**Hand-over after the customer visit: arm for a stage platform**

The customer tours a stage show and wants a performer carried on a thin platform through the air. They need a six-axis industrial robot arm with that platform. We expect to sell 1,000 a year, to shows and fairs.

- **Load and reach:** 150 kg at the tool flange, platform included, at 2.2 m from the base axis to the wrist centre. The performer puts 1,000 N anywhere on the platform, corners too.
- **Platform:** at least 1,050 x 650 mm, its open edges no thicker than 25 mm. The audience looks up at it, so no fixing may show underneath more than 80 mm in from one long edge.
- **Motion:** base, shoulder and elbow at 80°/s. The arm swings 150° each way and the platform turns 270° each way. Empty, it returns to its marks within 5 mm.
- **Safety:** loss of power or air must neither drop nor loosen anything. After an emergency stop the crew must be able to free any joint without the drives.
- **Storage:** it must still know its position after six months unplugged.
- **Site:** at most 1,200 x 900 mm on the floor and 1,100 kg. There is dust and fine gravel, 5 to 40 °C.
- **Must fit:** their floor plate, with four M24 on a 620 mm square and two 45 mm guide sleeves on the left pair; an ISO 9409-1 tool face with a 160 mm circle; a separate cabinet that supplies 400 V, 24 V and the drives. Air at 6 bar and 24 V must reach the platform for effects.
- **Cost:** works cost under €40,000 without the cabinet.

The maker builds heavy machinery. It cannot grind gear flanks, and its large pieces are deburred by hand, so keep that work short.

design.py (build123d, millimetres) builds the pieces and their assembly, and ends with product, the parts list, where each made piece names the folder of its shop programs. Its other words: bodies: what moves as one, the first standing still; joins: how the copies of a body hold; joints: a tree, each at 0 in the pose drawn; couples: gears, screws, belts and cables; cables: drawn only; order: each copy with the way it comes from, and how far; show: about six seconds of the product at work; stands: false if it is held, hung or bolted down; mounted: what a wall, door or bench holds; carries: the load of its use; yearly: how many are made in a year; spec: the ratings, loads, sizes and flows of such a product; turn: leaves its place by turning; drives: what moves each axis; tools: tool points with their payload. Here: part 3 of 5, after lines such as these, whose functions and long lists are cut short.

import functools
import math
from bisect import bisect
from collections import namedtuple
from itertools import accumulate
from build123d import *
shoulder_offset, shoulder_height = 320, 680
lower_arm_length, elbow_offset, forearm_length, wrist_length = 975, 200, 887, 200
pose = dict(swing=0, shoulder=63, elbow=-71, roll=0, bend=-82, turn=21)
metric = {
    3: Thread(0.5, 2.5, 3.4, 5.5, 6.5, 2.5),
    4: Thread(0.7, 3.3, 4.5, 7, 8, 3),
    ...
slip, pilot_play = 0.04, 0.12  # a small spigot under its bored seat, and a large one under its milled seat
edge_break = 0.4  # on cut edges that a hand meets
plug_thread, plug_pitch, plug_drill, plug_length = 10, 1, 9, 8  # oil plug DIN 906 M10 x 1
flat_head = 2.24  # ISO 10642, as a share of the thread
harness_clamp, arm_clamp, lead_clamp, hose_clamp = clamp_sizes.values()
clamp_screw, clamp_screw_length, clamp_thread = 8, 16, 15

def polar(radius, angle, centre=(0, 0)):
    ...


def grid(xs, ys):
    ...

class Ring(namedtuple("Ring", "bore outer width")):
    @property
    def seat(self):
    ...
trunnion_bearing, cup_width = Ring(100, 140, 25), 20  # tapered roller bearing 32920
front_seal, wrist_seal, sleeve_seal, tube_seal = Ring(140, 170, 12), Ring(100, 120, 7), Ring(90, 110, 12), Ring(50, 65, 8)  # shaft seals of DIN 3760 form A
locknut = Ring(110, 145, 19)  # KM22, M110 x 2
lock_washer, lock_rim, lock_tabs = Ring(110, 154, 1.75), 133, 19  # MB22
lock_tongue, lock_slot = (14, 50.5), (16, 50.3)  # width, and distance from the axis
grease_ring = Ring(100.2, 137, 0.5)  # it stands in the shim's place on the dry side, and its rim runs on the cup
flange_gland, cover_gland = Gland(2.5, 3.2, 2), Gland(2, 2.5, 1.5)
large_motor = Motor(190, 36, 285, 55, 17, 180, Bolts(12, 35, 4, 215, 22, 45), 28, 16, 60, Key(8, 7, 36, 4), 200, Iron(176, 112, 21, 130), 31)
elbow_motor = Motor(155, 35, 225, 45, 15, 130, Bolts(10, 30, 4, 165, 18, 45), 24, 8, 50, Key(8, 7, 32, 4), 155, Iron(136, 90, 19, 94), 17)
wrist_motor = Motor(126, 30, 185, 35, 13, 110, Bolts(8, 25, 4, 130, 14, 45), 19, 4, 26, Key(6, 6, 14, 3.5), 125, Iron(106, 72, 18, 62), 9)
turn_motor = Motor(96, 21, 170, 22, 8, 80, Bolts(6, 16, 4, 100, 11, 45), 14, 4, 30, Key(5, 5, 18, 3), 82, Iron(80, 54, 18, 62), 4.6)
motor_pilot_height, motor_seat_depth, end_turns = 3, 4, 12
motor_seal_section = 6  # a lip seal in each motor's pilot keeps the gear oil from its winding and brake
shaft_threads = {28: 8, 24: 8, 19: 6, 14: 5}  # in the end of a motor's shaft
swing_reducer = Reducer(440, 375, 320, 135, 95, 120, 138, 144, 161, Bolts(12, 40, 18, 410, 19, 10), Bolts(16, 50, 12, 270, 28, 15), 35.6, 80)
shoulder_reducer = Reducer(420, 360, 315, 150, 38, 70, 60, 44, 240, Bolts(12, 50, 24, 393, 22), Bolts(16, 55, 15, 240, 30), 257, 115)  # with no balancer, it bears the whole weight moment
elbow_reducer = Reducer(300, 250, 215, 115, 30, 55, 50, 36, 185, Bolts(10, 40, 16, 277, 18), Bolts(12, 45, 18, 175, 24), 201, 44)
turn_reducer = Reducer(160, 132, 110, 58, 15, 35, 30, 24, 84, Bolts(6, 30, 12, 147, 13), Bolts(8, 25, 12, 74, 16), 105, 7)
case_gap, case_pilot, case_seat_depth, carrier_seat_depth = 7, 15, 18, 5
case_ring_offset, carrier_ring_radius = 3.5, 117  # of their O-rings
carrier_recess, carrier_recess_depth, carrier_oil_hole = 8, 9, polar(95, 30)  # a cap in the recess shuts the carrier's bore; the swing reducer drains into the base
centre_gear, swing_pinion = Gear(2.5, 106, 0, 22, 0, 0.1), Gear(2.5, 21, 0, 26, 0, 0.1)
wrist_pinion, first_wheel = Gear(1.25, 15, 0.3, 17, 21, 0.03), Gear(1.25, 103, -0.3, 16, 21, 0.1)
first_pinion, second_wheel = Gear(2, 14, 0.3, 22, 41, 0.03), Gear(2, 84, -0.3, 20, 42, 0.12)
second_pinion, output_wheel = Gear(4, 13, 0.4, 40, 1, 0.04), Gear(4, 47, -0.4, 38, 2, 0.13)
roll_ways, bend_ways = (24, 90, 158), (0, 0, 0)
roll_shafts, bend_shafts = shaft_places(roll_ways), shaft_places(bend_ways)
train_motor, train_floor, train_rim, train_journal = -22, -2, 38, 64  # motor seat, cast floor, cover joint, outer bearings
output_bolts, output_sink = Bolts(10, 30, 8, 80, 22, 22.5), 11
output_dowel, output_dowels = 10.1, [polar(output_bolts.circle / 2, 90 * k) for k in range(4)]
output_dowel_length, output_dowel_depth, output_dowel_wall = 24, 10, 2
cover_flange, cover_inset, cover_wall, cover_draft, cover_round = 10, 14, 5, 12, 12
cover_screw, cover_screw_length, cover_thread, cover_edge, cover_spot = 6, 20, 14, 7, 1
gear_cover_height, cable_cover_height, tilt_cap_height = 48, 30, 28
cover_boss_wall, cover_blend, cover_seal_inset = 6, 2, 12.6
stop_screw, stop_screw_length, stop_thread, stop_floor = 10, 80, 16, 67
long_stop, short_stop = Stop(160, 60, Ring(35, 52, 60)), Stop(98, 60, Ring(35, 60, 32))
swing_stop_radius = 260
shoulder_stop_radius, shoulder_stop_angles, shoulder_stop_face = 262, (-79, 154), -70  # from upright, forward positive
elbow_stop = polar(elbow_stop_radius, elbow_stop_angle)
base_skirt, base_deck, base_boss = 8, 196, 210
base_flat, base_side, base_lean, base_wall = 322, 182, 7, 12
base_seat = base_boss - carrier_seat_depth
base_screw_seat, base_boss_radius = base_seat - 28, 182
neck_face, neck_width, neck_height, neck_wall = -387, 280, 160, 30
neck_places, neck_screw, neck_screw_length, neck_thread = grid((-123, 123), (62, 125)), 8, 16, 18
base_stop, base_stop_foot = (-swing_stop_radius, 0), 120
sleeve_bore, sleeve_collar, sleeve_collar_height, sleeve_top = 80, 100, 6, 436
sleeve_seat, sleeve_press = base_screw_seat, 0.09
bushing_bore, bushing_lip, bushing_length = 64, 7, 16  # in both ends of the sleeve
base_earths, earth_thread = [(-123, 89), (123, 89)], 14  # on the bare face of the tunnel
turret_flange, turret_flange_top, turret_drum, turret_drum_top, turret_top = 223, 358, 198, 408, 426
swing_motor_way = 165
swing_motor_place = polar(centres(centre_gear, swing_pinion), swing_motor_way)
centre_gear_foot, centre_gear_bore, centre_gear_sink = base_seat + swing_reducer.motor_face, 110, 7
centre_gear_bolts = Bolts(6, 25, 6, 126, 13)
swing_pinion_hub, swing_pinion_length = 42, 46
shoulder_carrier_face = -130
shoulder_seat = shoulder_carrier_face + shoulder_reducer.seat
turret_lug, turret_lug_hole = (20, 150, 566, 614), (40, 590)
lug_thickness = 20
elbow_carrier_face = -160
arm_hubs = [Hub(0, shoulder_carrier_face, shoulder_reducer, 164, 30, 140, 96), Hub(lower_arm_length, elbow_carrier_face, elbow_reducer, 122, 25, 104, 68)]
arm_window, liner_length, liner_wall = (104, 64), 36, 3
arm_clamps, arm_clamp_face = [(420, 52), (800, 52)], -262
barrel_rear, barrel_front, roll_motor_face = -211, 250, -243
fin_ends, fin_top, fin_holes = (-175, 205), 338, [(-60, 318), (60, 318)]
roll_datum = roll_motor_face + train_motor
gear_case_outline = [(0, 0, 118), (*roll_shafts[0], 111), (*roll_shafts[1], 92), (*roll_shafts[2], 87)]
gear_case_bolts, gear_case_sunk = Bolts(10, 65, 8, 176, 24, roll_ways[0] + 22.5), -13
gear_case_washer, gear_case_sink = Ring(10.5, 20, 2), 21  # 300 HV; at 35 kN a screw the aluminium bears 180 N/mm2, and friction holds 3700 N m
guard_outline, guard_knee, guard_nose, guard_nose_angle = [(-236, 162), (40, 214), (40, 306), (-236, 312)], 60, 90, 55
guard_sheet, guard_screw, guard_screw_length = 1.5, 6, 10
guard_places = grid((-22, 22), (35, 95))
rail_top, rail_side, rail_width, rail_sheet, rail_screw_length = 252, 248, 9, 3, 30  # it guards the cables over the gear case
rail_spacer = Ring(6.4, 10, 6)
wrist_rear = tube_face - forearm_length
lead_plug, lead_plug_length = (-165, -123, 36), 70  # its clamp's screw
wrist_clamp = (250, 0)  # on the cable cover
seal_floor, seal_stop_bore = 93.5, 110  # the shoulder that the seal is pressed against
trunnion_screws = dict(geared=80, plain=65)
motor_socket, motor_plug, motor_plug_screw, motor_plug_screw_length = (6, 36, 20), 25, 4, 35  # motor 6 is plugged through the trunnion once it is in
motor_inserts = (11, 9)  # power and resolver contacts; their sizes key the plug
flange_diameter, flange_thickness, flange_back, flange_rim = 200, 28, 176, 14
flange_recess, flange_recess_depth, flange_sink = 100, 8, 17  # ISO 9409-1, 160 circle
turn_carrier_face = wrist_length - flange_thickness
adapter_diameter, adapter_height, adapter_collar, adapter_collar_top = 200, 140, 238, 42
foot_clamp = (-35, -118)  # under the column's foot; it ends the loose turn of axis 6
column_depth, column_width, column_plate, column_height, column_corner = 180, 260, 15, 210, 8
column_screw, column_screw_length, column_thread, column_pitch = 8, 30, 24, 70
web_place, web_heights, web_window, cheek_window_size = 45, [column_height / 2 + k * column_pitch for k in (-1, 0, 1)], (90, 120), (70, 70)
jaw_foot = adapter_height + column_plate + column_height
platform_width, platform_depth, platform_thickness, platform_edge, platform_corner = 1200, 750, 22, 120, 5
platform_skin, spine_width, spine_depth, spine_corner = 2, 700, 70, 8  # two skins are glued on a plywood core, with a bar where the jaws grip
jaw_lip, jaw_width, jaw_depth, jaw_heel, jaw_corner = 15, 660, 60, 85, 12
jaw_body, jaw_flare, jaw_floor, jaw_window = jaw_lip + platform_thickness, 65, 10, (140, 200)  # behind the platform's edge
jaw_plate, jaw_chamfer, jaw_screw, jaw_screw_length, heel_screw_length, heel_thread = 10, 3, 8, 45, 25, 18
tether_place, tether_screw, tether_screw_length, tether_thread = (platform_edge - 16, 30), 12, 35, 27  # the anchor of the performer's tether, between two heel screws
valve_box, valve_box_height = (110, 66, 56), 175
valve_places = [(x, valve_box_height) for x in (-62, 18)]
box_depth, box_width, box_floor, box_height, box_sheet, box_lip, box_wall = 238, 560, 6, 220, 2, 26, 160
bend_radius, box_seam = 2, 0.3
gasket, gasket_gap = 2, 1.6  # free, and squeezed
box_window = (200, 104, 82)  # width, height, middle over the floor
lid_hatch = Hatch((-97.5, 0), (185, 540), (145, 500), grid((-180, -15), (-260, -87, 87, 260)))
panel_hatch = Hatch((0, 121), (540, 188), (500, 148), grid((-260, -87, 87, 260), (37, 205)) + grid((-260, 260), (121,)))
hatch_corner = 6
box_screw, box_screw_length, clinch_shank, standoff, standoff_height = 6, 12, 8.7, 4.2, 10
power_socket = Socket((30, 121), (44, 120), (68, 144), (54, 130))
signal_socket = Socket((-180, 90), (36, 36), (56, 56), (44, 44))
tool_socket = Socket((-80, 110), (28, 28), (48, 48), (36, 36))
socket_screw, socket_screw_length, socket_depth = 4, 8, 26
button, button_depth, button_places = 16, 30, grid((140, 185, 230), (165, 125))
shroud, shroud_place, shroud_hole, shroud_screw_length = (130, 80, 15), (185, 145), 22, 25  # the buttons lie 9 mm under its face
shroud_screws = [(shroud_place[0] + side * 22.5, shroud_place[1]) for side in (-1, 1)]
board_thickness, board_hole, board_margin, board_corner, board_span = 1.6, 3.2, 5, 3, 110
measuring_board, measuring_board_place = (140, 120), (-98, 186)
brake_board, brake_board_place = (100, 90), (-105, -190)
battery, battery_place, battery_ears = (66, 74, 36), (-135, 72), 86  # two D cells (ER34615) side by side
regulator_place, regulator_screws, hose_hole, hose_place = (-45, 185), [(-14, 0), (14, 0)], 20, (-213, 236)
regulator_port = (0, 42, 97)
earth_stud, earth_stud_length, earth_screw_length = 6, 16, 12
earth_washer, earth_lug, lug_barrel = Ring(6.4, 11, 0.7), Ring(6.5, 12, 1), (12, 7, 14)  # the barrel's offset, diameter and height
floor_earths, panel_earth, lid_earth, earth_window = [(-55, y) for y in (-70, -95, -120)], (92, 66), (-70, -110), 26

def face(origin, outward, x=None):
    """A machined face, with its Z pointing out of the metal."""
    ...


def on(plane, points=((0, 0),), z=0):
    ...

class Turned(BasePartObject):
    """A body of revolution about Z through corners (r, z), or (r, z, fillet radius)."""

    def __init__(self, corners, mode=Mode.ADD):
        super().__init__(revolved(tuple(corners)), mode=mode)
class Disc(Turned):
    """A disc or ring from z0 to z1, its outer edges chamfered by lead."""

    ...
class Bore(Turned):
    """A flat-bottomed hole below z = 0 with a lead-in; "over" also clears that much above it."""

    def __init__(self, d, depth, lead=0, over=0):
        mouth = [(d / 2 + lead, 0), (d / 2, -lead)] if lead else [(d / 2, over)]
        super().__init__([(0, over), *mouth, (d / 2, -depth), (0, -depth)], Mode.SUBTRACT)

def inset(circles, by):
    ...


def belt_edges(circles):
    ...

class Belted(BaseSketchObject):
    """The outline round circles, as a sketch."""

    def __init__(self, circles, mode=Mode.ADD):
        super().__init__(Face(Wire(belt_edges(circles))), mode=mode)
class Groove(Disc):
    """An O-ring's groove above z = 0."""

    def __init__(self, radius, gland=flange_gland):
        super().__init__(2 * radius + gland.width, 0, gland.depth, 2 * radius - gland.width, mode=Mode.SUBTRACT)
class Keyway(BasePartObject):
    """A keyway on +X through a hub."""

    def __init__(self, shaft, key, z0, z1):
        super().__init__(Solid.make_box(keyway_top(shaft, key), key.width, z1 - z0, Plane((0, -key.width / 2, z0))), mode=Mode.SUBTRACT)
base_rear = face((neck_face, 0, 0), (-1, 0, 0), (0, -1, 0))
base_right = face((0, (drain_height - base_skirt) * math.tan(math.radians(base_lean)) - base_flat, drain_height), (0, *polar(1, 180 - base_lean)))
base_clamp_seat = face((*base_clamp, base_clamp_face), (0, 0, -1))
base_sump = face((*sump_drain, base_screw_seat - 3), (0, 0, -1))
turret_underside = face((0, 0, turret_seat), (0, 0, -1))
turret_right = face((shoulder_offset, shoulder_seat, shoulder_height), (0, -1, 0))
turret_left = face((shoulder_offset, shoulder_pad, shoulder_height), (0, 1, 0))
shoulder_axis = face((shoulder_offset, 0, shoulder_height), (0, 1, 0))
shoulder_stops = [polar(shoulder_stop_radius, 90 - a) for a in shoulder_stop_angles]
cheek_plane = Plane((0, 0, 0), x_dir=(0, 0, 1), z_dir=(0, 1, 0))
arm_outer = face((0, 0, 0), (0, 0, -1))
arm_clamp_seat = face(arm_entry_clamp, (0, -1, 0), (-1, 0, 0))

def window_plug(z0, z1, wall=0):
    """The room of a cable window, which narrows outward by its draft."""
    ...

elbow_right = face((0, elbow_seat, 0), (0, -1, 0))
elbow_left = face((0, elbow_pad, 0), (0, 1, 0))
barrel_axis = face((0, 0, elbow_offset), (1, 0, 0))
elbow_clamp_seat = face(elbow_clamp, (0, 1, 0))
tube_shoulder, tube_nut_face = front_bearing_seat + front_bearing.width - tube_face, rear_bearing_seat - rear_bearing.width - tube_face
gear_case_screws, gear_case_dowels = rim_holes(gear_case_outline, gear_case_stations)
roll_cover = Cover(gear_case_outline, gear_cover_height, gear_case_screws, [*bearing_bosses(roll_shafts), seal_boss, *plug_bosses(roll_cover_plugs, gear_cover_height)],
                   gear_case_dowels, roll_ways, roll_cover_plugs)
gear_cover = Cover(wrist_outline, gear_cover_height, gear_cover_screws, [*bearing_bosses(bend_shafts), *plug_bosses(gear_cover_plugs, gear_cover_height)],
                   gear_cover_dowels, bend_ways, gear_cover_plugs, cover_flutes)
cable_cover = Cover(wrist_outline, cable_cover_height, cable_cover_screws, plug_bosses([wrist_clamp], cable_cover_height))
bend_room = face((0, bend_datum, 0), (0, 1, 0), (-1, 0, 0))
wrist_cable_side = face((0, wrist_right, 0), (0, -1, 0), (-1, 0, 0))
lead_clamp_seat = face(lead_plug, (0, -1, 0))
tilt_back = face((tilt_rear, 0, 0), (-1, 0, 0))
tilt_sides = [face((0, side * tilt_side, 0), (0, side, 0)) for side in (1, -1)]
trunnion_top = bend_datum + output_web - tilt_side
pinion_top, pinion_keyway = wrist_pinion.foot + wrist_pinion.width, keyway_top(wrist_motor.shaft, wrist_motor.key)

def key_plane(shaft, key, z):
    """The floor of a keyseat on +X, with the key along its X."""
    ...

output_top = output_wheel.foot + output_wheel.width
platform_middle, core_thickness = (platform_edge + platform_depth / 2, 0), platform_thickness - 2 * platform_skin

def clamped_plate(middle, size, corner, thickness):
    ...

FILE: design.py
def make_platform_skin():
    """Its edge is broken on the side that faces out."""
    with BuildPart() as part:
        add(clamped_plate(platform_middle, (platform_depth, platform_width), platform_corner, platform_skin))
        chamfer(part.faces().sort_by(Axis.Z)[-1].outer_wire().edges(), edge_break)
    return part.part


def make_platform_spine():
    return clamped_plate((platform_edge + spine_depth / 2, 0), (spine_depth, spine_width), spine_corner, core_thickness)


# ================================================================ sheet pieces; the connector housing's origin is under the middle of its front wall
def bent(corners, sheet):
    """The section of a bent strip along corners, with the metal on its left."""
    def side(gap):
        points = [Vector(*c) for c in corners]
        normals = [Vector(-(d := (b - a).normalized()).Y, d.X) for a, b in zip(points, points[1:])]
        return [p + (a + b) * (gap / (1 + a.dot(b))) for p, a, b in zip(points, normals[:1] + normals, normals + normals[-1:])]

    with BuildSketch() as strip:
        Polygon(*side(0), *side(sheet)[::-1], align=None)
        for outside, inside in zip(side(0)[1:-1], side(sheet)[1:-1]):
            fillet(strip.vertices().sort_by_distance(outside)[0], bend_radius + sheet)
            fillet(strip.vertices().sort_by_distance(inside)[0], bend_radius)
    return strip.sketch


box_setback = box_sheet + bend_radius + 1  # of the bends' ends from the corners
box_front = face((0, 0, 0), (1, 0, 0))
hood_top, hood_back = Plane.XY.offset(box_height), face((-box_depth, 0, 0), (-1, 0, 0), (0, -1, 0))
box_top, box_back = (plane.offset(gasket_gap + box_sheet) for plane in (hood_top, hood_back))
box_bolts = [(y, z - box_floor) for y, z in neck_places]
earth_windows = [(y, z - box_floor + (lug_barrel[0] + lug_barrel[1] / 2 - earth_lug.outer / 2) / 2) for y, z in base_earths]


def board_holes(size, place=(0, 0)):
    """One in each corner, and one in the middle of a side that is longer than the span."""
    reaches = [length / 2 - board_margin for length in size]
    return grid(*[(middle - reach, *[middle] * (2 * reach > board_span), middle + reach) for reach, middle in zip(reaches, place)])


battery_holes = [(battery_place[0], battery_place[1] + side * battery_ears / 2) for side in (-1, 1)]
standoff_places = [*board_holes(measuring_board, measuring_board_place), *board_holes(brake_board, brake_board_place), *battery_holes]
sockets = (power_socket, signal_socket, tool_socket)


def socket_holes(socket):
    return grid(*[(middle - pitch / 2, middle + pitch / 2) for pitch, middle in zip(socket.screws, socket.place)])


def make_connector_housing():
    """Its four corners and the hood are welded shut; the beads are not drawn"""
    half, top = box_width / 2, box_height - box_sheet
    with BuildPart() as part:
        with BuildSketch(Plane.YZ.offset(-box_setback)):  # floor and sides
            add(bent([(-half, box_setback), (-half, 0), (half, 0), (half, box_setback)], box_sheet))
        extrude(amount=2 * box_setback - box_depth)
        with BuildSketch(Plane.XZ.offset(-half), Plane.XZ.offset(half - box_sheet)) as sides:
            with Locations((-box_depth / 2, box_setback)):
                Rectangle(box_depth - 2 * box_sheet, top - box_setback, align=(Align.CENTER, Align.MIN))
            fillet(sides.vertices().group_by(Axis.Y)[-1], bend_radius)
        extrude(amount=box_sheet)
        with BuildSketch(Plane.XZ):  # front wall and rear lip
            add(bent([(-box_depth, box_setback), (-box_depth, 0), (0, 0), (0, box_setback)], box_sheet))
        extrude(amount=half - box_setback, both=True)
        for wall, height in ((box_front, box_wall), (hood_back, box_lip)):
            with BuildSketch(wall):
                with Locations((0, box_setback)):
                    Rectangle(box_width - 2 * (box_sheet + box_seam), height - box_setback, align=(Align.CENTER, Align.MIN))
            extrude(amount=-box_sheet)
        with BuildSketch(box_front):
            with Locations((0, box_window[2])):
                RectangleRounded(*box_window[:2], 20)
            with Locations(*box_bolts):
                Circle(metric[neck_screw].clear / 2)
            with Locations(*earth_windows):
                Circle(earth_window / 2)
        extrude(amount=-box_sheet, mode=Mode.SUBTRACT)
        with on(Plane.XY, standoff_places, box_sheet):
            Bore(standoff, box_sheet)
        with on(Plane.XY, floor_earths, box_sheet):
            Bore(earth_stud, box_sheet)
    return part.part


def make_housing_hood():
    with BuildPart() as part:
        with BuildSketch(Plane.XZ):
            add(bent([(0, box_wall), (0, box_height), (-box_depth, box_height), (-box_depth, box_lip)], box_sheet))
        extrude(amount=box_width / 2, both=True)
        for wall, hatch in ((hood_top, lid_hatch), (hood_back, panel_hatch)):
            with BuildSketch(wall):
                with Locations(hatch.middle):
                    RectangleRounded(*hatch.window, 2)
                with Locations(*hatch.screws):
                    Circle(clinch_shank / 2)
            extrude(amount=-box_sheet, mode=Mode.SUBTRACT)
        with on(hood_top, [hose_place]):
            Bore(hose_hole, box_sheet)
    return part.part


def hatch_plate(hatch, thickness):
    """It lies under z = 0."""
    with BuildPart() as part:
        with BuildSketch():
            with Locations(hatch.middle):
                RectangleRounded(*hatch.size, hatch_corner)
            with Locations(*hatch.screws):
                Circle(metric[box_screw].clear / 2, mode=Mode.SUBTRACT)
        extrude(amount=-thickness)
    return part.part


def hatch_cover(hatch):
    """Its edge is broken on the side that faces out."""
    with BuildPart() as part:
        add(hatch_plate(hatch, box_sheet))
        chamfer(part.faces().sort_by(Axis.Z)[-1].outer_wire().edges(), edge_break)
    return part.part


def hatch_gasket(hatch):
    with BuildPart() as part:
        add(hatch_plate(hatch, gasket))
        with BuildSketch():
            with Locations(hatch.middle):
                RectangleRounded(*hatch.window, 2)
        extrude(amount=-gasket, mode=Mode.SUBTRACT)
    return part.part


def make_lid_gasket():
    return hatch_gasket(lid_hatch)


def make_plate_gasket():
    return hatch_gasket(panel_hatch)

def make_housing_lid():
    """It opens for the boards and the battery; its earth lead has the slack for that, and the hose unplugs from the regulator."""
    with BuildPart() as part:
        add(hatch_cover(lid_hatch))
        with on(Plane.XY, [(regulator_place[0] + x, regulator_place[1] + y) for x, y in regulator_screws]):
            Bore(metric[box_screw].clear, box_sheet)
        with on(Plane.XY, [lid_earth]):
            Bore(earth_stud, box_sheet)
    return part.part


def make_connector_plate():
    with BuildPart() as part:
        add(hatch_cover(panel_hatch))
        with BuildSketch():
            with Locations(*button_places):
                Circle(button / 2 + 0.1)
            with Locations(*shroud_screws):
                Circle(clinch_shank / 2)
            with Locations(panel_earth):
                Circle(earth_stud / 2)
            with Locations(power_socket.place):
                RectangleRounded(power_socket.shell[0] + 1, power_socket.shell[1] + 1, 4)
            for socket in sockets[1:]:
                with Locations(socket.place):
                    Circle(socket.shell[0] / 2 + 0.5)
            with Locations(*[hole for socket in sockets for hole in socket_holes(socket)]):
                Circle(metric[socket_screw].clear / 2)
        extrude(amount=-box_sheet, mode=Mode.SUBTRACT)
    return part.part


def make_button_guard():  # only a finger reaches the brake buttons
    with BuildPart() as part:
        with BuildSketch():
            with Locations(shroud_place):
                RectangleRounded(*shroud[:2], hatch_corner)
            with Locations(*button_places):
                Circle(shroud_hole / 2, mode=Mode.SUBTRACT)
            with Locations(*shroud_screws):
                Circle(metric[box_screw].clear / 2, mode=Mode.SUBTRACT)
        extrude(amount=shroud[2])
    return part.part


rail_feet = [min(gear_case_screws, key=lambda place: math.dist(place, near)) for near in ((rail_top, roll_shafts[1][1]), (roll_shafts[1][0], rail_side))]


def make_cable_rail():
    """Two screws of the roll cover hold it on spacers over the cover's flange."""
    (x0, y0), (x1, y1), half = *rail_feet, rail_width / 2
    with BuildPart() as part:
        with BuildSketch() as hoop:
            Polygon((x0, y0 - half), (rail_top, y0 - half), (rail_top, rail_side), (x1, rail_side), (x1, rail_side - rail_width), (rail_top - rail_width, rail_side - rail_width),
                    (rail_top - rail_width, y0 + half), (x0, y0 + half), align=None)
            fillet(hoop.vertices().group_by(Axis.X)[-1], rail_width + 3)
            fillet(hoop.vertices().filter_by_position(Axis.X, rail_top - rail_width, rail_top - rail_width), 3)
            with Locations(*rail_feet):
                Circle(rail_width)
            Belted(inset(gear_case_outline, cover_inset + 0.6), Mode.SUBTRACT)
            with Locations(*rail_feet):
                Circle(metric[cover_screw].clear / 2, mode=Mode.SUBTRACT)
        extrude(amount=rail_sheet)
    return part.part


roll_motor_place = (roll_shafts[2][1], elbow_offset + roll_shafts[2][0])
guard_holes = [(roll_motor_face + along, roll_motor_place[1] + across) for across, along in guard_places]


def make_motor_guard():
    """Its underside lies on motor 4; X and Y are the elbow housing's X and -Z."""
    _, (front, low), (_, high), _ = guard_outline
    with BuildPart() as part:
        with BuildSketch():
            Polygon(*[(x, -z) for x, z in guard_outline], align=None)
            with Locations(*[(x, -z) for x, z in guard_holes]):
                Circle(metric[guard_screw].clear / 2, mode=Mode.SUBTRACT)
        extrude(amount=guard_sheet, dir=(0, 0, 1))
        with BuildSketch(Plane.XZ.offset(low)):
            add(bent([polar(guard_nose, -guard_nose_angle, (guard_knee, guard_sheet)), (guard_knee, guard_sheet), (front, guard_sheet)], guard_sheet))
        extrude(amount=high - low, dir=(0, -1, 0))
    return part.part


def bare_board(size):
    with BuildPart() as part:
        with BuildSketch():
            RectangleRounded(*size, board_corner)
            with Locations(*board_holes(size)):
                Circle(board_hole / 2, mode=Mode.SUBTRACT)
        extrude(amount=board_thickness)
    return part.part


def make_measuring_board():
    return bare_board(measuring_board)


def make_brake_board():
    return bare_board(brake_board)


# ================================================================ bought parts
class Hexagon(BasePartObject):
    def __init__(self, across, z0, z1, mode=Mode.ADD):
        corners = [(*polar(across / math.sqrt(3), 60 * k), z0) for k in range(6)]
        super().__init__(Solid.extrude(Face(Wire.make_polygon(corners)), (0, 0, z1 - z0)), mode=mode)


@functools.cache
def cap_screw(size, length):
    r, head = size / 2, metric[size].head / 2
    with BuildPart() as part:
        Turned([(0, -length), (r - 0.5, -length), (r, 0.5 - length), (r, 0), (head, 0), (head, 0.9 * size), (head - 0.1 * size, size), (0, size)])
        Hexagon(metric[size].key, 0.45 * size, size, Mode.SUBTRACT)
    return part.part


@functools.cache
def hexagon_bolt(size, length):
    r = size / 2
    with BuildPart() as part:
        Turned([(0, -length), (r - 0.5, -length), (r, 0.5 - length), (r, 0), (0, 0)])
        Hexagon(metric[size].head, 0, 0.64 * size)
    return part.part


@functools.cache
def button_screw(size, length):
    r, head, height = size / 2, 1.75 * size / 2, 0.55 * size
    with BuildPart() as part:
        Turned([(0, -length), (r - 0.5, -length), (r, 0.5 - length), (r, 0), (head, 0), (head, 0.1 * size), (0.88 * head, height / 2), (0.46 * head, height), (0, height)])
        Hexagon(size - 2, 0.2 * size, height, Mode.SUBTRACT)
    return part.part


@functools.cache
def countersunk_screw(size, length):
    r, head = size / 2, flat_head * size / 2
    with BuildPart() as part:
        Turned([(0, -length), (r - 0.5, -length), (r, 0.5 - length), (r, r - head), (head, 0), (0, 0)])
        Hexagon(metric[size].key - 1, -0.4 * size, 0, Mode.SUBTRACT)
    return part.part


@functools.cache
def ring(outer, z0, z1, bore=0, lead=0):
    with BuildPart() as part:
        Disc(outer, z0, z1, bore, lead)
    return part.part


def make_oil_plug():
    with BuildPart() as part:
        Disc(plug_thread, -plug_length, 0, lead=0.5)
        Hexagon(5, -4, 0, Mode.SUBTRACT)
    return part.part


@functools.cache
def bearing_rings(size):  # the balls are drawn as one ring
    """Inner ring with its row of balls, and outer ring."""
    middle, ball = (size.bore + size.outer) / 4, min(0.15 * (size.outer - size.bore), 0.36 * size.width)
    with BuildPart() as inner:
        Disc(2 * (middle - 0.65 * ball), 0, size.width, size.bore)
        with Locations((0, 0, size.width / 2)):
            Torus(middle, ball)
    with BuildPart() as outer:
        Disc(size.outer, 0, size.width, 2 * (middle + 0.65 * ball), 0.3)
        with Locations((0, 0, size.width / 2)):
            Torus(middle, ball + 0.06, mode=Mode.SUBTRACT)
    return inner.part, outer.part


@functools.cache
def roller_bearing(size):  # the rollers are drawn as one ring
    """Inner ring with its one rib at z = 0, and outer ring with its row of rollers."""
    race, rib, track = (size.bore + share * (size.outer - size.bore) for share in (0.23, 0.34, 0.7))
    end = 0.2 * size.width
    with BuildPart() as inner:
        Disc(race, 0, size.width, size.bore, 0.5)
        Disc(rib, 0, end, size.bore)
    with BuildPart() as outer:
        Disc(size.outer, 0, size.width, track, 0.3)
        Disc(track + 1, end, size.width - end, race + 0.04)
    return inner.part, outer.part


@functools.cache
def tapered_bearing(size):  # the rollers are drawn as one ring
    """Cone with its row of rollers, and cup."""
    bore, outer = size.bore / 2, size.outer / 2
    track = lambda z: outer - 8.3 + 0.22 * z
    with BuildPart() as cone:
        Turned([(bore, 0), (bore + 5, 0), (bore + 5, 1.5), (track(1.5) - 0.03, 1.5), (track(cup_width) - 0.03, cup_width), (bore + 9, cup_width + 2), (bore + 9, size.width), (bore, size.width)])
    with BuildPart() as cup:
        Turned([(track(0), 0), (outer - 1, 0), (outer, 1), (outer, cup_width), (track(cup_width), cup_width)])
    return cone.part, cup.part


def dowel_pin(d, length):
    return ring(d, 0, length, lead=d / 10)


@functools.cache
def spring_dowel():
    """As it sits, closed to its holes."""
    with BuildPart() as part:
        Disc(output_dowel, 0, output_dowel_length, output_dowel - 2 * output_dowel_wall, 1)
        Box(output_dowel, 0.8, output_dowel_length, align=(Align.MIN, Align.CENTER, Align.MIN), mode=Mode.SUBTRACT)
    return part.part


def make_grease_ring():
    r, outer, sheet, depth = grease_ring.bore / 2, grease_ring.outer / 2, grease_ring.width, trunnion_bearing.width - cup_width
    with BuildPart() as part:
        Turned([(r, 0), (outer - sheet, 0, 1), (outer - sheet, -depth), (outer, -depth), (outer, sheet, 1 + sheet), (r, sheet)])
    return part.part


@functools.cache
def lip_seal(size):
    r, outer, width = size.bore / 2, size.outer / 2, size.width
    with BuildPart() as part:
        Turned([(r + 0.8, 0), (outer, 0), (outer, width), (outer - 2, width), (outer - 2, 2), (r + 3, 2), (r + 3, width - 1), (r + 1.5, width - 1), (r, width - 2.5), (r, width - 3.5)])
    return part.part


def make_locknut():
    with BuildPart() as part:
        Turned([(locknut.bore / 2, 0), (61, 0), (locknut.outer / 2, 6), (locknut.outer / 2, locknut.width), (locknut.bore / 2, locknut.width)])
        with PolarLocations(locknut.outer / 2, 4):
            Box(10, 12, 3 * locknut.width, mode=Mode.SUBTRACT)
    return part.part


def make_lock_washer():
    """Its tongue lies in the tube's slot, and one of its tabs is bent into a slot of the nut."""
    r, rim, tip, sheet = lock_washer.bore / 2, lock_rim / 2, lock_washer.outer / 2, lock_washer.width
    rise, slot = (tip - rim) * math.tan(math.radians(25)), locknut.outer / 2 - 4.8
    with BuildPart() as part:
        Disc(lock_rim, 0, sheet, lock_washer.bore)
        with Locations((lock_tongue[1], 0, 0)):
            Box(r - lock_tongue[1] + 1, lock_tongue[0], sheet, align=(Align.MIN, Align.CENTER, Align.MIN))
        for k in range(lock_tabs):
            end = [(tip, rise), (tip, rise + sheet), (rim, sheet)] if k else [(slot + sheet, sheet), (slot + sheet, 12), (slot, 12), (slot, sheet)]
            with BuildSketch(Plane.XZ.rotated((0, 0, 360 * k / lock_tabs))):
                Polygon((rim - 1, 0), (rim, 0), *end, (rim - 1, sheet), align=None)
            extrude(amount=5.5, both=True)
    return part.part


@functools.cache
def parallel_key(key):
    with BuildPart() as part:
        with BuildSketch():
            SlotOverall(key.length, key.width)
        extrude(amount=key.height)
    return part.part


def motor_ring_radius(motor):
    return motor.pilot / 2 + 1.7


def case_ring_radius(reducer):
    return reducer.body / 2 + case_ring_offset


@functools.cache
def o_ring(radius, gland=flange_gland):
    """As it lies on its groove's floor, unsqueezed."""
    with BuildPart() as part:
        with Locations((0, 0, gland.depth - gland.cord / 2)):
            Torus(radius, gland.cord / 2)
    return part.part


def seal_path(outline):
    return Wire(belt_edges(inset(outline, cover_seal_inset)))


def cover_seal(outline):
    path = seal_path(outline).translate((0, 0, cover_gland.depth - cover_gland.cord / 2))
    with BuildPart() as part:
        with BuildSketch(Plane(path @ 0, z_dir=path % 0)):
            Circle(cover_gland.cord / 2)
        sweep(path=path)
    return part.part


def motor_layout(motor):
    """Radii of the motor's room and air gap, the length of its housing, and where its winding begins and ends."""
    stator, rotor, start, stack = motor.iron
    return stator / 2, rotor / 2, motor.length - motor.cap, start, start + stack + 2 * end_turns


def motor_plugs(motor):
    """Where the power and the resolver cable leave a motor, along its X: by two plugs, or on the smallest by one for both."""
    return [(motor.side / 2 + (motor_socket[0] + motor_plug if motor is turn_motor else 30), side * (7 + motor.side / 40), motor.outlet) for side in (1, -1)]


socket_face = face((turn_motor.side / 2 + motor_socket[0], 0, turn_motor.outlet), (1, 0, 0))


def make_motor_plug():
    with BuildPart() as part:
        with BuildSketch():
            RectangleRounded(*motor_socket[1:], 4)
            Circle(metric[motor_plug_screw].clear / 2, mode=Mode.SUBTRACT)
        extrude(amount=motor_plug)
        for (_, y, _), d in zip(motor_plugs(turn_motor), motor_inserts):
            with Locations((y, 0)):
                Disc(d - 0.2, 2 - motor_socket[0], 1, lead=0.5)
    return part.part


def motor_outline(motor):
    with BuildSketch() as outline:
        Rectangle(motor.side, motor.side)
        chamfer(outline.vertices(), motor.side / 2 * 0.46)
        with Locations(*motor.bolts.points()):
            Circle(metric[motor.bolts.size].head / 2 + 3, mode=Mode.SUBTRACT)
    return outline.sketch


def motor_journal(motor):
    return motor.shaft + 6


def motor_seal_size(motor):
    return Ring(motor_journal(motor), motor_journal(motor) + 2 * motor_seal_section, motor_seal_section)


@functools.cache
def motor_housing(motor):
    room, _, housing, start, _ = motor_layout(motor)
    ribs_end = 0.72 * housing
    with BuildPart() as part:
        with BuildSketch():
            RectangleRounded(motor.side, motor.side, motor.corner)
            with Locations(*motor.bolts.points()):
                Circle(metric[motor.bolts.size].clear / 2, mode=Mode.SUBTRACT)
        extrude(amount=motor.plate)
        with BuildSketch(Plane.XY.offset(motor.plate)):
            add(motor_outline(motor))
        extrude(amount=housing - motor.plate)
        with PolarLocations(motor.side / 2, 4), Locations(*[(0, k * motor.side / 10, (motor.plate + ribs_end) / 2) for k in (-1, 0, 1)]):  # cooling ribs
            Box(4, motor.side / 22, ribs_end - motor.plate - 16, mode=Mode.SUBTRACT)
        with BuildSketch(Plane.XY.offset(0.88 * housing)):  # the seam of the brake's housing
            Rectangle(motor.side + 2, motor.side + 2)
            Rectangle(motor.side - 3, motor.side - 3, mode=Mode.SUBTRACT)
        extrude(amount=3, mode=Mode.SUBTRACT)
        Disc(motor.pilot - pilot_play, -motor_pilot_height, 0)
        Groove(motor_ring_radius(motor))
        Disc(2 * room, start - 4, housing - 10, mode=Mode.SUBTRACT)
        Disc(motor_journal(motor) + 1, -motor_pilot_height, housing, mode=Mode.SUBTRACT)
        Disc(motor_seal_size(motor).outer, -motor_pilot_height, motor_seal_section - motor_pilot_height, mode=Mode.SUBTRACT)
        for z in (start - 14, housing - 10):
            Disc(motor_journal(motor) + 22, z, z + 10, mode=Mode.SUBTRACT)
        if motor is turn_motor:  # a low socket, which passes through the tilt housing's bore
            with BuildSketch(socket_face):
                RectangleRounded(*motor_socket[1:], 4)
            extrude(amount=-motor_socket[0] - 2)
            with on(socket_face):
                Bore(motor_plug_screw, 12)
            for (_, y, _), d in zip(motor_plugs(motor), motor_inserts):
                with on(socket_face, [(y, 0)]):
                    Bore(d, motor_socket[0] - 1, 0.3)
        else:  # the two keyed sockets with their plugs
            with Locations((motor.side / 2, 0, motor.outlet)):
                Box(8, 0.3 * motor.side, 0.22 * motor.side)
            for (x, y, z), d in zip(motor_plugs(motor), (0.1 * motor.side + 5, 0.06 * motor.side + 7)):
                with on(face((x, y, z), (1, 0, 0))):
                    Disc(d, motor.side / 2 - x, 0, lead=1)
        if motor is wrist_motor:
            with on(face((0, -motor.side / 2, 0), (0, -1, 0)), guard_places):
                Bore(guard_screw, 12)
    return part.part


@functools.cache
def motor_winding(motor):
    room, gap, _, start, end = motor_layout(motor)
    low, high = start + end_turns, end - end_turns
    with BuildPart() as part:
        Turned([(gap + 3, start, 3), (room - 3, start, 3), (room - 3, low), (room, low), (room, high), (room - 3, high), (room - 3, end, 3), (gap + 3, end, 3),
                (gap + 3, high), (gap + 0.5, high), (gap + 0.5, low), (gap + 3, low)])
    return part.part


def pinion_screw(motor):
    return shaft_threads[motor.shaft]


@functools.cache
def motor_rotor(motor):
    _, gap, housing, start, end = motor_layout(motor)
    r, journal, key, low, high = motor.shaft / 2, motor_journal(motor) / 2, motor.key, start + end_turns, end - end_turns
    with BuildPart() as part:
        Turned([(0, -motor.reach), (r - 0.5, -motor.reach), (r, 0.5 - motor.reach), (r, -motor.collar), (journal, -motor.collar), (journal, low), (gap, low), (gap, high),
                (journal, high), (journal, housing), (6, housing), (6, housing + motor.cap / 2), (0, housing + motor.cap / 2)])
        with BuildSketch(key_plane(motor.shaft, key, -(motor.reach + motor.collar) / 2)):
            SlotOverall(key.length, key.width)
        extrude(amount=key.height)
        with on(arm_outer, z=motor.reach):
            Bore(pinion_screw(motor), 2.5 * pinion_screw(motor))
    return part.part


@functools.cache
def motor_brake(motor):
    room, _, housing, _, end = motor_layout(motor)
    with BuildPart() as part:
        Disc(2 * room - 8, end + 9, housing - 10, motor_journal(motor) + 24, 1)
        Disc(2 * room - 14, end + 3, end + 9, motor_journal(motor) + 0.4)
    return part.part


def motor_resolver(motor):
    housing = motor.length - motor.cap
    return ring(52, housing, housing + motor.cap / 2, 12.6, 1) if motor is not turn_motor else ring(46, housing, housing + 14, 12.6, 1)


def motor_bearing(motor):
    return ring(motor_journal(motor) + 22, 0, 10, motor_journal(motor) + 0.06, 0.5)


def motor_seal(motor):
    """Flush with the pilot, its lip toward the oil."""
    return Pos(0, 0, motor_seal_section - motor_pilot_height) * flip * lip_seal(motor_seal_size(motor))


@functools.cache
def motor_cap(motor):
    with BuildPart() as part:
        with BuildSketch(Plane.XY.offset(motor.length - motor.cap)):
            add(motor_outline(motor))
        extrude(amount=motor.cap)
        chamfer(part.edges().group_by(Axis.Z)[-1], motor.cap / 9)
        Disc(0.8 * motor.side, motor.length - motor.cap, motor.length - 5, mode=Mode.SUBTRACT)
    return part.part


def reducer_layout(reducer):
    """Depth of the main bearings' section, and the radius on which cranks and posts stand."""
    depth = round(0.045 * reducer.carrier)
    return depth, (reducer.bore / 2 + reducer.carrier / 2 - depth) / 2


def crank_places(reducer, start=0):
    return [polar(reducer_layout(reducer)[1], start + 120 * k) for k in range(3)]


@functools.cache
def reducer_case(reducer):
    inner, body, length, depth = reducer.carrier / 2 + 0.5, (reducer.body - pilot_play) / 2, reducer.length, reducer_layout(reducer)[0]
    with BuildPart() as part:
        pilot = reducer.seat + case_pilot
        tail = [(body - 5, pilot), (body - 5, length), (inner, length)] if pilot < length else [(inner, pilot)]
        Turned([(inner, case_gap), (body - 1, case_gap), (body, case_gap + 1), (body, reducer.flange), (reducer.outer / 2, reducer.flange), (reducer.outer / 2, reducer.seat), (body, reducer.seat),
                (body, pilot - 1), (body - 1, pilot), *tail])
        with Locations((0, 0, length / 2)), PolarLocations(inner, 30):  # the pins that the discs roll on
            Cylinder(0.35 * depth, 0.38 * length)
        with on(Plane.XY, reducer.case_bolts.points(), reducer.seat):
            Bore(metric[reducer.case_bolts.size].clear, reducer.seat - reducer.flange)
        if reducer is turn_reducer:  # its motor flange
            top = reducer.motor_face
            Turned([(inner, length), (60, length), (60, top), (turn_motor.pilot / 2, top), (turn_motor.pilot / 2, top - motor_seat_depth), (16, top - motor_seat_depth), (16, top - 13), (inner, top - 13)])
            with on(Plane.XY, turn_motor.bolts.points(), top):
                Bore(turn_motor.bolts.size, turn_motor.bolts.depth)
        else:
            with on(arm_outer, z=-reducer.seat):
                Groove(case_ring_radius(reducer))
    return part.part


@functools.cache
def reducer_carrier(reducer):
    r, bore, length, depth = (reducer.carrier - pilot_play) / 2, reducer.bore / 2, reducer.length, reducer_layout(reducer)[0]
    with BuildPart() as part:
        Turned([(bore, 0), (r - 0.5, 0), (r, 0.5), (r, 0.16 * length), (r - depth, 0.16 * length), (r - depth, 0.3 * length), (bore, 0.3 * length)])
        Turned([(bore, 0.7 * length), (r - depth, 0.7 * length), (r - depth, 0.84 * length), (r - 1, 0.84 * length), (r - 1, length), (bore, length)])
        with on(Plane.XY, crank_places(reducer, 60)):
            Disc(0.15 * reducer.carrier, 0.3 * length, 0.7 * length)
        with on(Plane.XY, crank_places(reducer), length):
            Bore(0.11 * reducer.carrier, 0.3 * length)
        with on(arm_outer, reducer.carrier_bolts.points()):
            Bore(reducer.carrier_bolts.size, reducer.carrier_bolts.depth)
        Disc(reducer.bore + carrier_recess, 0, carrier_recess_depth, mode=Mode.SUBTRACT)
        if reducer is swing_reducer:
            Groove(carrier_ring_radius)
            with on(arm_outer, [carrier_oil_hole]):
                Bore(8, 0.3 * length)
    return part.part


def reducer_bearing(reducer):
    return ring(reducer.carrier + 1, 0, 0.14 * reducer.length, reducer.carrier - 2 * reducer_layout(reducer)[0] + 0.04, 0.5)


@functools.cache
def reducer_disc(reducer):  # lobes left off
    with BuildPart() as part:
        with BuildSketch():
            Circle(reducer.carrier / 2 - 0.35 * reducer_layout(reducer)[0])
            Circle(reducer.bore / 2 + 1, mode=Mode.SUBTRACT)
            with Locations(*crank_places(reducer)):
                Circle(0.07 * reducer.carrier, mode=Mode.SUBTRACT)
            with Locations(*crank_places(reducer, 60)):
                Circle(0.085 * reducer.carrier, mode=Mode.SUBTRACT)
        extrude(amount=0.18 * reducer.length)
    return part.part


def first_stage(reducer):
    return reducer.length + 2, reducer.length + 2 + round(0.12 * reducer.length)


@functools.cache
def reducer_crank(reducer):  # teeth left off
    length, journal, cam, (low, high) = reducer.length, 0.055 * reducer.carrier, 0.07 * reducer.carrier, first_stage(reducer)
    wheel = reducer_layout(reducer)[1] - reducer.pinion / 2 - 0.3
    with BuildPart() as part:
        Turned([(0, 0.3 * length), (cam, 0.3 * length), (cam, 0.7 * length), (journal, 0.7 * length), (journal, low), (wheel, low), (wheel, high), (0, high)])
    return part.part


def input_foot(reducer, motor):
    return min(reducer.length + 1, reducer.motor_face - motor.reach - 5)


@functools.cache
def reducer_input(reducer, motor=None):
    stub, r, low = reducer.bore / 2 - 0.05, reducer.pinion / 2, reducer.length + 1
    with BuildPart() as part:
        if motor:  # a screw draws it onto the motor's keyed shaft, and it runs free of the carrier
            top = reducer.motor_face - motor.collar
            Disc(reducer.pinion, input_foot(reducer, motor), top, metric[pinion_screw(motor)].clear, 1)
            with on(Plane.XY, z=top):
                Bore(motor.shaft + 0.02, motor.reach - motor.collar + 1, 0.5)
            Keyway(motor.shaft, motor.key, reducer.motor_face - motor.reach, top)
        else:  # a hollow shaft for the centre gear
            top, spigot, bore = reducer.motor_face, (centre_gear_bore - slip) / 2, sleeve_seal.bore / 2 + 3
            Turned([(bore, 4), (stub + 3, 4), (stub + 3, 8.9), (stub, 8.9), (stub, low), (r, low), (r, top), (spigot, top), (spigot, top + 5), (bore, top + 5)])
            with on(Plane.XY, centre_gear_bolts.points(), top):
                Bore(centre_gear_bolts.size, centre_gear_bolts.depth)
    return part.part


def clamp_eye(bore):
    """The middle of a clamp's eye; its screw is at the origin, and the cables run along X."""
    return 0, bore / 2 + 14, bore / 2 + 4


@functools.cache
def cable_clamp(bore):
    _, y, z = clamp_eye(bore)
    with BuildPart() as part:
        with BuildSketch(Plane.YZ):
            with Locations((y, z)):
                Circle(bore / 2 + 4)
            with Locations((-10, 0)):
                Rectangle(y + 10, 4, align=Align.MIN)
            with Locations((y, z)):
                Circle(bore / 2, mode=Mode.SUBTRACT)
        extrude(amount=11, both=True)
        with on(Plane.XY, z=4):
            Bore(metric[clamp_screw].clear, 4)
    return part.part


def window_liner():
    with BuildPart() as part:
        add(window_plug(-liner_length / 2, liner_length / 2))
        add(window_plug(-liner_length / 2, liner_length / 2, liner_wall), mode=Mode.SUBTRACT)
        fillet(part.edges().group_by(Axis.Z)[0] + part.edges().group_by(Axis.Z)[-1], 0.45 * liner_wall)
    return part.part


def make_sleeve_bushing():
    r, bore, lip = sleeve_bore / 2, bushing_bore / 2, sleeve_seal.bore / 2 + 1
    with BuildPart() as part:
        Turned([(r - 1, -bushing_length), (r, 1 - bushing_length), (r, 0), (lip, 0), (lip, bushing_lip, 3), (bore, bushing_lip, 10), (bore, -bushing_length, 6)])
    return part.part


def make_lead_plug():
    r, half = lead_clamp / 2, lead_plug_length / 2
    with BuildPart() as part:
        Disc(lead_clamp, -half, half, lead=1)
        Disc(2 * r + 3, 14, 26, lead=1)
    return part.part


def make_drain_nipple():
    with BuildPart() as part:
        Turned([(2.5, -plug_length), (plug_thread / 2, -plug_length), (plug_thread / 2, 1), (4, 1), (4, 24), (2.5, 24)])
        Hexagon(13, 1, 7)
        Disc(5, 0, 8, mode=Mode.SUBTRACT)
    return part.part


def make_drain_cock():
    with BuildPart() as part:
        Turned([(0, -base_wall - 18), (4, -base_wall - 18), (4, -base_wall + 2), (plug_thread / 2, -base_wall + 2), (plug_thread / 2, 1), (7, 1), (7, 24), (6, 25), (0, 25)])
        Hexagon(17, 1, 9)
    return part.part


def make_valve_box():
    """It switches air and 24 V for stage effects; its outlets are plugged until one is fitted."""
    with BuildPart() as part:
        with BuildSketch():
            RectangleRounded(*valve_box[:2], 6)
        extrude(amount=valve_box[2])
        fillet(part.edges().group_by(Axis.Z)[-1], 4)
        with on(arm_outer, [(side * (valve_places[1][0] - valve_places[0][0]) / 2, 0) for side in (-1, 1)]):
            Bore(column_screw, 14)
    return part.part


def make_tether_anchor():
    """An eye that swivels on its own screw."""
    r, end = tether_screw / 2, -tether_screw_length
    with BuildPart() as part:
        Turned([(0, end), (r - 0.5, end), (r, end + 0.5), (r, 0), (15, 0), (15, 15), (0, 15)])
        with Locations(Pos(0, 0, 27) * Rot(90, 0, 0)):
            Torus(20, 6)
    return part.part


def make_regulator():
    with BuildPart() as part:
        Turned([(0, 0), (26, 0), (26, 10), (21, 14), (21, 72), (0, 72)])
        with Locations((0, 0, 97)):
            Box(54, 54, 50)
        Turned([(0, 122), (19, 122), (17, 142, 5), (0, 142)])
        with on(face((27, 0, 97), (1, 0, 0))):  # gauge
            Disc(42, 0, 12, lead=2)
        with on(face(regulator_port, (0, 1, 0))):
            Disc(18, -2 * regulator_port[1], 0, lead=1)
        with on(arm_outer, regulator_screws):
            Bore(box_screw, 13)
    return part.part


@functools.cache
def panel_socket(socket):
    with BuildPart() as part:
        with BuildSketch():
            RectangleRounded(*socket.flange, 5)
            with GridLocations(*socket.screws, 2, 2):
                Circle(socket_screw / 2, mode=Mode.SUBTRACT)
        extrude(amount=-8)
        for gap, z0, z1 in ((0, -socket_depth, 28), (5, 8, 28)):
            with BuildSketch(Plane.XY.offset(z0)):
                if socket is power_socket:
                    RectangleRounded(socket.shell[0] - gap, socket.shell[1] - gap, 4)
                else:
                    Circle((socket.shell[0] - gap) / 2)
            extrude(amount=z1 - z0, mode=Mode.SUBTRACT if gap else Mode.ADD)
        with Locations((0, socket.shell[1] / 2 - 3, 18)):  # key
            Box(4, 4, 20)
        with Locations((0, 0, 14)), GridLocations(10, 10 if socket is not power_socket else 16, 2, 6 if socket is power_socket else 2):
            Cylinder(1.2, 12)
    return part.part


def make_brake_button():
    with BuildPart() as part:
        Turned([(0, -button_depth), (6, -button_depth), (6, -14), (button / 2, -14), (button / 2, 0), (10, 0), (10, 4), (7, 4), (7, 6, 1), (0, 6)])
    return part.part


def make_button_nut():
    with BuildPart() as part:
        Hexagon(19, 0, 4)
        Disc(button, 0, 4, mode=Mode.SUBTRACT)
    return part.part


def make_clinch_nut():
    with BuildPart() as part:
        Turned([(3, -0.9), (clinch_shank / 2, -0.9), (clinch_shank / 2, 0), (5.5, 0), (5.5, 4), (3, 4)])
    return part.part


def make_earth_stud():
    r = earth_stud / 2
    with BuildPart() as part:
        Turned([(0, 0), (r, 0), (r, earth_stud_length - 0.6), (r - 0.6, earth_stud_length), (0, earth_stud_length)])
    return part.part


def make_earth_nut():
    with BuildPart() as part:
        Hexagon(10, 0, 5.2)
        Disc(earth_stud, 0, 5.2, mode=Mode.SUBTRACT)
    return part.part


def make_earth_lug():
    offset, barrel, height = lug_barrel
    with BuildPart() as part:
        with BuildSketch():
            Belted([(0, 0, earth_lug.outer / 2), (offset, 0, barrel / 2)])
            Circle(earth_lug.bore / 2, mode=Mode.SUBTRACT)
        extrude(amount=earth_lug.width)
        with Locations((offset, 0)):
            Disc(barrel - 0.5, earth_lug.width, height)
    return part.part


def make_battery():
    with BuildPart() as part:
        with BuildSketch():
            RectangleRounded(14, battery_ears + 12, 4)
            with GridLocations(0, battery_ears, 1, 2):
                Circle(board_hole / 2, mode=Mode.SUBTRACT)
        extrude(amount=board_thickness)
        with BuildSketch():
            RectangleRounded(*battery[:2], 8)
        extrude(amount=battery[2])
    return part.part


def make_grommet():
    r = hose_hole / 2
    with BuildPart() as part:
        Turned([(5.5, -box_sheet - 2), (r + 0.6, -box_sheet - 2), (r + 0.6, -box_sheet), (r, -box_sheet), (r, 0), (r + 3, 0), (r + 3, 3), (5.5, 3)])
    return part.part


# ================================================================ where everything stands
flip = Rot(180, 0, 0)
base_at = Rot(0, 0, -90)
turret_at = base_at * Rot(0, 0, pose["swing"])
upright_at = turret_at * Pos(shoulder_offset, 0, shoulder_height) * Rot(0, pose["shoulder"], 0)
lower_arm_at = upright_at * cheek_plane.location
elbow_at = upright_at * Pos(0, 0, lower_arm_length) * Rot(0, pose["elbow"], 0)
wrist_at = elbow_at * Pos(forearm_length, 0, elbow_offset) * Rot(pose["roll"], 0, 0)
tilt_at = wrist_at * Rot(0, pose["bend"], 0)
flange_at = tilt_at * Pos(wrist_length, 0, 0) * Rot(pose["turn"], 0, 0) * face((0, 0, 0), (1, 0, 0), (0, 0, -1)).location
box_at = base_at * Pos(neck_face, 0, box_floor)
tube_at = wrist_at * face((wrist_rear, 0, 0), (1, 0, 0)).location
roll_room_at = elbow_at * face((roll_datum, 0, elbow_offset), (-1, 0, 0), (0, 0, 1)).location
bend_room_at = wrist_at * bend_room.location
cable_cover_at = wrist_at * wrist_cable_side.location
tilt_cap_at = tilt_at * tilt_back.location
guard_at = elbow_at * face((0, roll_motor_place[0] + wrist_motor.side / 2, 0), (0, 1, 0)).location
foot_at = flange_at * Pos(0, 0, adapter_height)
jaw_at = flange_at * Pos(0, 0, jaw_foot)
cheeks_at = [foot_at * face((0, y, column_plate), (0, -1, 0)).location for y in (column_width / 2, column_plate - column_width / 2)]
web_at = foot_at * face((web_place - column_plate / 2, 0, column_plate + column_height / 2), (1, 0, 0)).location
valve_box_at = cheeks_at[0] * Pos((valve_places[0][0] + valve_places[1][0]) / 2, valve_box_height, 0) * flip
trunnions_at = [tilt_at * side.location for side in tilt_sides]
platform_at = jaw_at * Pos(0, 0, jaw_lip)
tether_at = jaw_at * Pos(*tether_place, jaw_body + jaw_plate)
lid_at = box_at * box_top.location
panel_at = box_at * box_back.location
hood_top_at, hood_back_at = box_at * hood_top.location, box_at * hood_back.location


def spread(at, points=((0, 0),), z=0, turn=Location()):
    return [at * Pos(x, y, z) * turn for x, y in points]


# each reducer's case and carrier, with Z toward its motor
case_at = [
    turret_at * Pos(0, 0, base_seat),
    turret_at * shoulder_axis.location * Pos(0, 0, shoulder_carrier_face),
    elbow_at * face((0, elbow_carrier_face, 0), (0, 1, 0)).location,
    tilt_at * face((turn_carrier_face, 0, 0), (-1, 0, 0), (0, -1, 0)).location,
]
carrier_at = [
    base_at * Pos(0, 0, base_seat),
    lower_arm_at * Pos(0, 0, shoulder_carrier_face),
    lower_arm_at * Pos(lower_arm_length, 0, elbow_carrier_face),
    flange_at * Pos(0, 0, -flange_thickness) * flip,
]
reducers = (swing_reducer, shoulder_reducer, elbow_reducer, turn_reducer)


def meshing(turn, gear, way, mate):
    """How far the mate is turned, which stands in the direction "way" of a gear turned by "turn"."""
    return way + 180 + 180 / mate.teeth - (turn - way) * gear.teeth / mate.teeth


def train_at(room, turn, ways, shafts):
    """Second shaft, first shaft and motor pinion of a gear room, turned so that their teeth mesh."""
    second = meshing(turn, output_wheel, ways[0], second_pinion)
    first = meshing(second, second_wheel, ways[1], first_pinion)
    return [room * Pos(*place) * Rot(0, 0, turn) for place, turn in zip(shafts, (second, first, meshing(first, first_wheel, ways[2], wrist_pinion)))]


rooms_at = [roll_room_at, bend_room_at]
output_turns = [-pose["roll"], pose["bend"]]
output_at = [room * Rot(0, 0, turn) for room, turn in zip(rooms_at, output_turns)]
second_at, first_at, pinion_at = zip(*map(train_at, rooms_at, output_turns, (roll_ways, bend_ways), (roll_shafts, bend_shafts)))
centre_gear_at = turret_at * Pos(0, 0, centre_gear_foot)
swing_pinion_at = turret_at * Pos(*swing_motor_place, turret_top - large_motor.collar - swing_pinion_length) * Rot(0, 0, meshing(0, centre_gear, swing_motor_way, swing_pinion))
motors = (large_motor, large_motor, elbow_motor, wrist_motor, wrist_motor, turn_motor)
motor_at = [  # the flange's face, with the cables leaving along X
    turret_at * Pos(*swing_motor_place, turret_top) * Rot(0, 0, swing_motor_way - 90),
    turret_at * turret_left.location * Rot(0, 0, 180),
    elbow_at * elbow_left.location * Rot(0, 0, 90),
    roll_room_at * Pos(*roll_shafts[2], train_motor) * flip,
    bend_room_at * Pos(*bend_shafts[2], train_motor) * flip,
    case_at[3] * Pos(0, 0, turn_reducer.motor_face),
]
rotor_at = [swing_pinion_at * Pos(0, 0, swing_pinion_length + large_motor.collar), motor_at[1], motor_at[2], *[at * Pos(0, 0, train_motor) * flip for at in pinion_at], motor_at[5]]
input_at = [centre_gear_at * Pos(0, 0, -swing_reducer.motor_face), *[rotor_at[k] * Pos(0, 0, -reducer.motor_face) for k, reducer in zip((1, 2, 5), reducers[1:])]]

long_stops_at = [turret_at * turret_underside.location * Pos(swing_stop_radius, 0, -long_stop.sunk), base_at * Pos(*base_stop, base_boss - long_stop.sunk)]  # the base's pin is bare
short_stops_at = [*spread(turret_at * turret_right.location, shoulder_stops, shoulder_seat - shoulder_stop_face - short_stop.sunk), elbow_at * elbow_right.location * Pos(*elbow_stop, -short_stop.sunk)]
stops_at = long_stops_at + short_stops_at
harness_clamps_at = [
    turret_at * face((turret_lug_hole[0], lug_thickness / 2, turret_lug_hole[1]), (0, 1, 0), (0, 0, -1)).location,
    base_at * base_clamp_seat.location,
]
arm_clamps_at = [lower_arm_at * arm_clamp_seat.location, elbow_at * elbow_clamp_seat.location]
lead_clamps_at = [elbow_at * face((fin_holes[0][0], lug_thickness / 2, fin_holes[0][1]), (0, 1, 0), (-1, 0, 0)).location, wrist_at * lead_clamp_seat.location]
lead_plug_at = lead_clamps_at[1] * face(clamp_eye(lead_clamp), (1, 0, 0)).location
hose_clamps_at = [
    *[lower_arm_at * Pos(x, y, arm_clamp_face) * Rot(0, 180, 0) for x, y in arm_clamps],
    elbow_at * face((fin_holes[1][0], -lug_thickness / 2, fin_holes[1][1]), (0, -1, 0)).location * Rot(0, 0, 45),
    cable_cover_at * Pos(*wrist_clamp, cable_cover_height),
]
foot_clamp_at = foot_at * Pos(*foot_clamp) * flip
barrel_at = elbow_at * barrel_axis.location
trunnion_seats_at = [wrist_at * face((0, 0, 0), (0, side, 0)).location for side in (1, -1)]
roll_cover_at, gear_cover_at = (at * Pos(0, 0, train_rim) for at in rooms_at)
rail_at = roll_cover_at * Pos(0, 0, cover_flange - cover_spot + rail_spacer.width)
pinion_washer = {large_motor: Ring(9, 36, 3), wrist_motor: Ring(6.4, 12, 2)}
pinion_ends_at = [swing_pinion_at * flip, *[at * Pos(0, 0, pinion_top) for at in pinion_at]]
input_ends_at = [at * Pos(0, 0, input_foot(reducer, motors[k])) * flip for at, reducer, k in zip(input_at[1:], reducers[1:], (1, 2, 5))]
wrist_seals_at = [roll_room_at * Pos(0, 0, train_floor - wrist_seal.width - 1), *[at * Pos(0, 0, seal_floor) for at in trunnion_seats_at]]
bushings_at = [base_at * Pos(0, 0, sleeve_seat - sleeve_collar_height) * flip, base_at * Pos(0, 0, sleeve_top)]
nipple_at, cock_at = base_at * base_sump.location, base_at * base_right.location
motor_plug_at = motor_at[5] * socket_face.location
lock_washer_at = tube_at * Pos(0, 0, tube_nut_face) * flip
earth_studs_at = [*spread(box_at, floor_earths), *spread(panel_at, [panel_earth], turn=flip), *spread(lid_at, [lid_earth], turn=flip)]
earths_at = [*[at * Pos(0, 0, box_sheet) for at in earth_studs_at], *spread(base_at * base_rear.location, base_earths, turn=Rot(0, 0, 90))]
earth_lugs_at = [at * Pos(0, 0, earth_washer.width) for at in earths_at]
earth_tops_at = [at * Pos(0, 0, earth_lug.width) for at in earth_lugs_at]

Screws = namedtuple("Screws", "size length places")


def bolt_ring(bolts, at, z, turn=Location(), length=None):
    return Screws(bolts.size, length or bolts.length, spread(at, bolts.points(), z, turn))


def case_screws(k):
    return bolt_ring(reducers[k].case_bolts, case_at[k], reducers[k].flange, flip)


def carrier_screws(k, wall):
    return bolt_ring(reducers[k].carrier_bolts, carrier_at[k], -wall, flip)


def motor_screws(k):
    return bolt_ring(motors[k].bolts, motor_at[k], motors[k].plate)


def cover_screws(cover, at, less=()):
    return Screws(cover_screw, cover_screw_length, spread(at, [place for place in cover.screws if place not in less], cover_flange - cover_spot))


def input_screw(n, motor, length):
    return Screws(pinion_screw(motor), length, [input_ends_at[n - 1]])


# Cap screws are class 12.9, hexagon bolts 10.9. They go in with thread locker, and screws, dowels and gear flanges that stand in oil with sealant; neither is drawn
screws = {
    "Swing case screw": case_screws(0),
    "Swing carrier screw": carrier_screws(0, base_seat - base_screw_seat),
    "Centre gear screw": bolt_ring(centre_gear_bolts, centre_gear_at, centre_gear.width - centre_gear_sink),
    "Swing pinion screw": Screws(pinion_screw(large_motor), 20, spread(pinion_ends_at[0], z=pinion_washer[large_motor].width)),
    "Swing motor screw": motor_screws(0),
    "Shoulder case screw": case_screws(1),
    "Shoulder carrier screw": carrier_screws(1, arm_hubs[0].wall),
    "Shoulder input screw": input_screw(1, large_motor, 45),
    "Shoulder motor screw": motor_screws(1),
    "Elbow case screw": case_screws(2),
    "Elbow carrier screw": carrier_screws(2, arm_hubs[1].wall),
    "Elbow input screw": input_screw(2, elbow_motor, 35),
    "Elbow motor screw": motor_screws(2),
    "Stop screw": Screws(stop_screw, stop_screw_length, [at * Pos(0, 0, stop_floor) for at in stops_at]),
    "Gear case screw": bolt_ring(gear_case_bolts, roll_room_at, gear_case_sunk + gear_case_washer.width),
    "Roll motor screw": motor_screws(3),
    "Roll wheel screw": bolt_ring(output_bolts, output_at[0], output_top - output_sink),
    "Roll cover screw": cover_screws(roll_cover, roll_cover_at, rail_feet),
    "Rail screw": Screws(cover_screw, rail_screw_length, spread(rail_at, rail_feet, rail_sheet)),
    "Wrist pinion screw": Screws(pinion_screw(wrist_motor), 45, [at * Pos(0, 0, pinion_washer[wrist_motor].width) for at in pinion_ends_at[1:]]),
    "Bend motor screw": motor_screws(4),
    "Bend wheel screw": bolt_ring(output_bolts, output_at[1], output_top - output_sink, length=trunnion_screws["geared"]),
    "Trunnion screw": bolt_ring(output_bolts, trunnions_at[1], trunnion_top, length=trunnion_screws["plain"]),
    "Gear cover screw": cover_screws(gear_cover, gear_cover_at),
    "Cable cover screw": cover_screws(cable_cover, cable_cover_at),
    "Turn case screw": case_screws(3),
    "Turn carrier screw": carrier_screws(3, flange_thickness - flange_sink),
    "Turn input screw": input_screw(3, turn_motor, 16),
    "Turn motor screw": motor_screws(5),
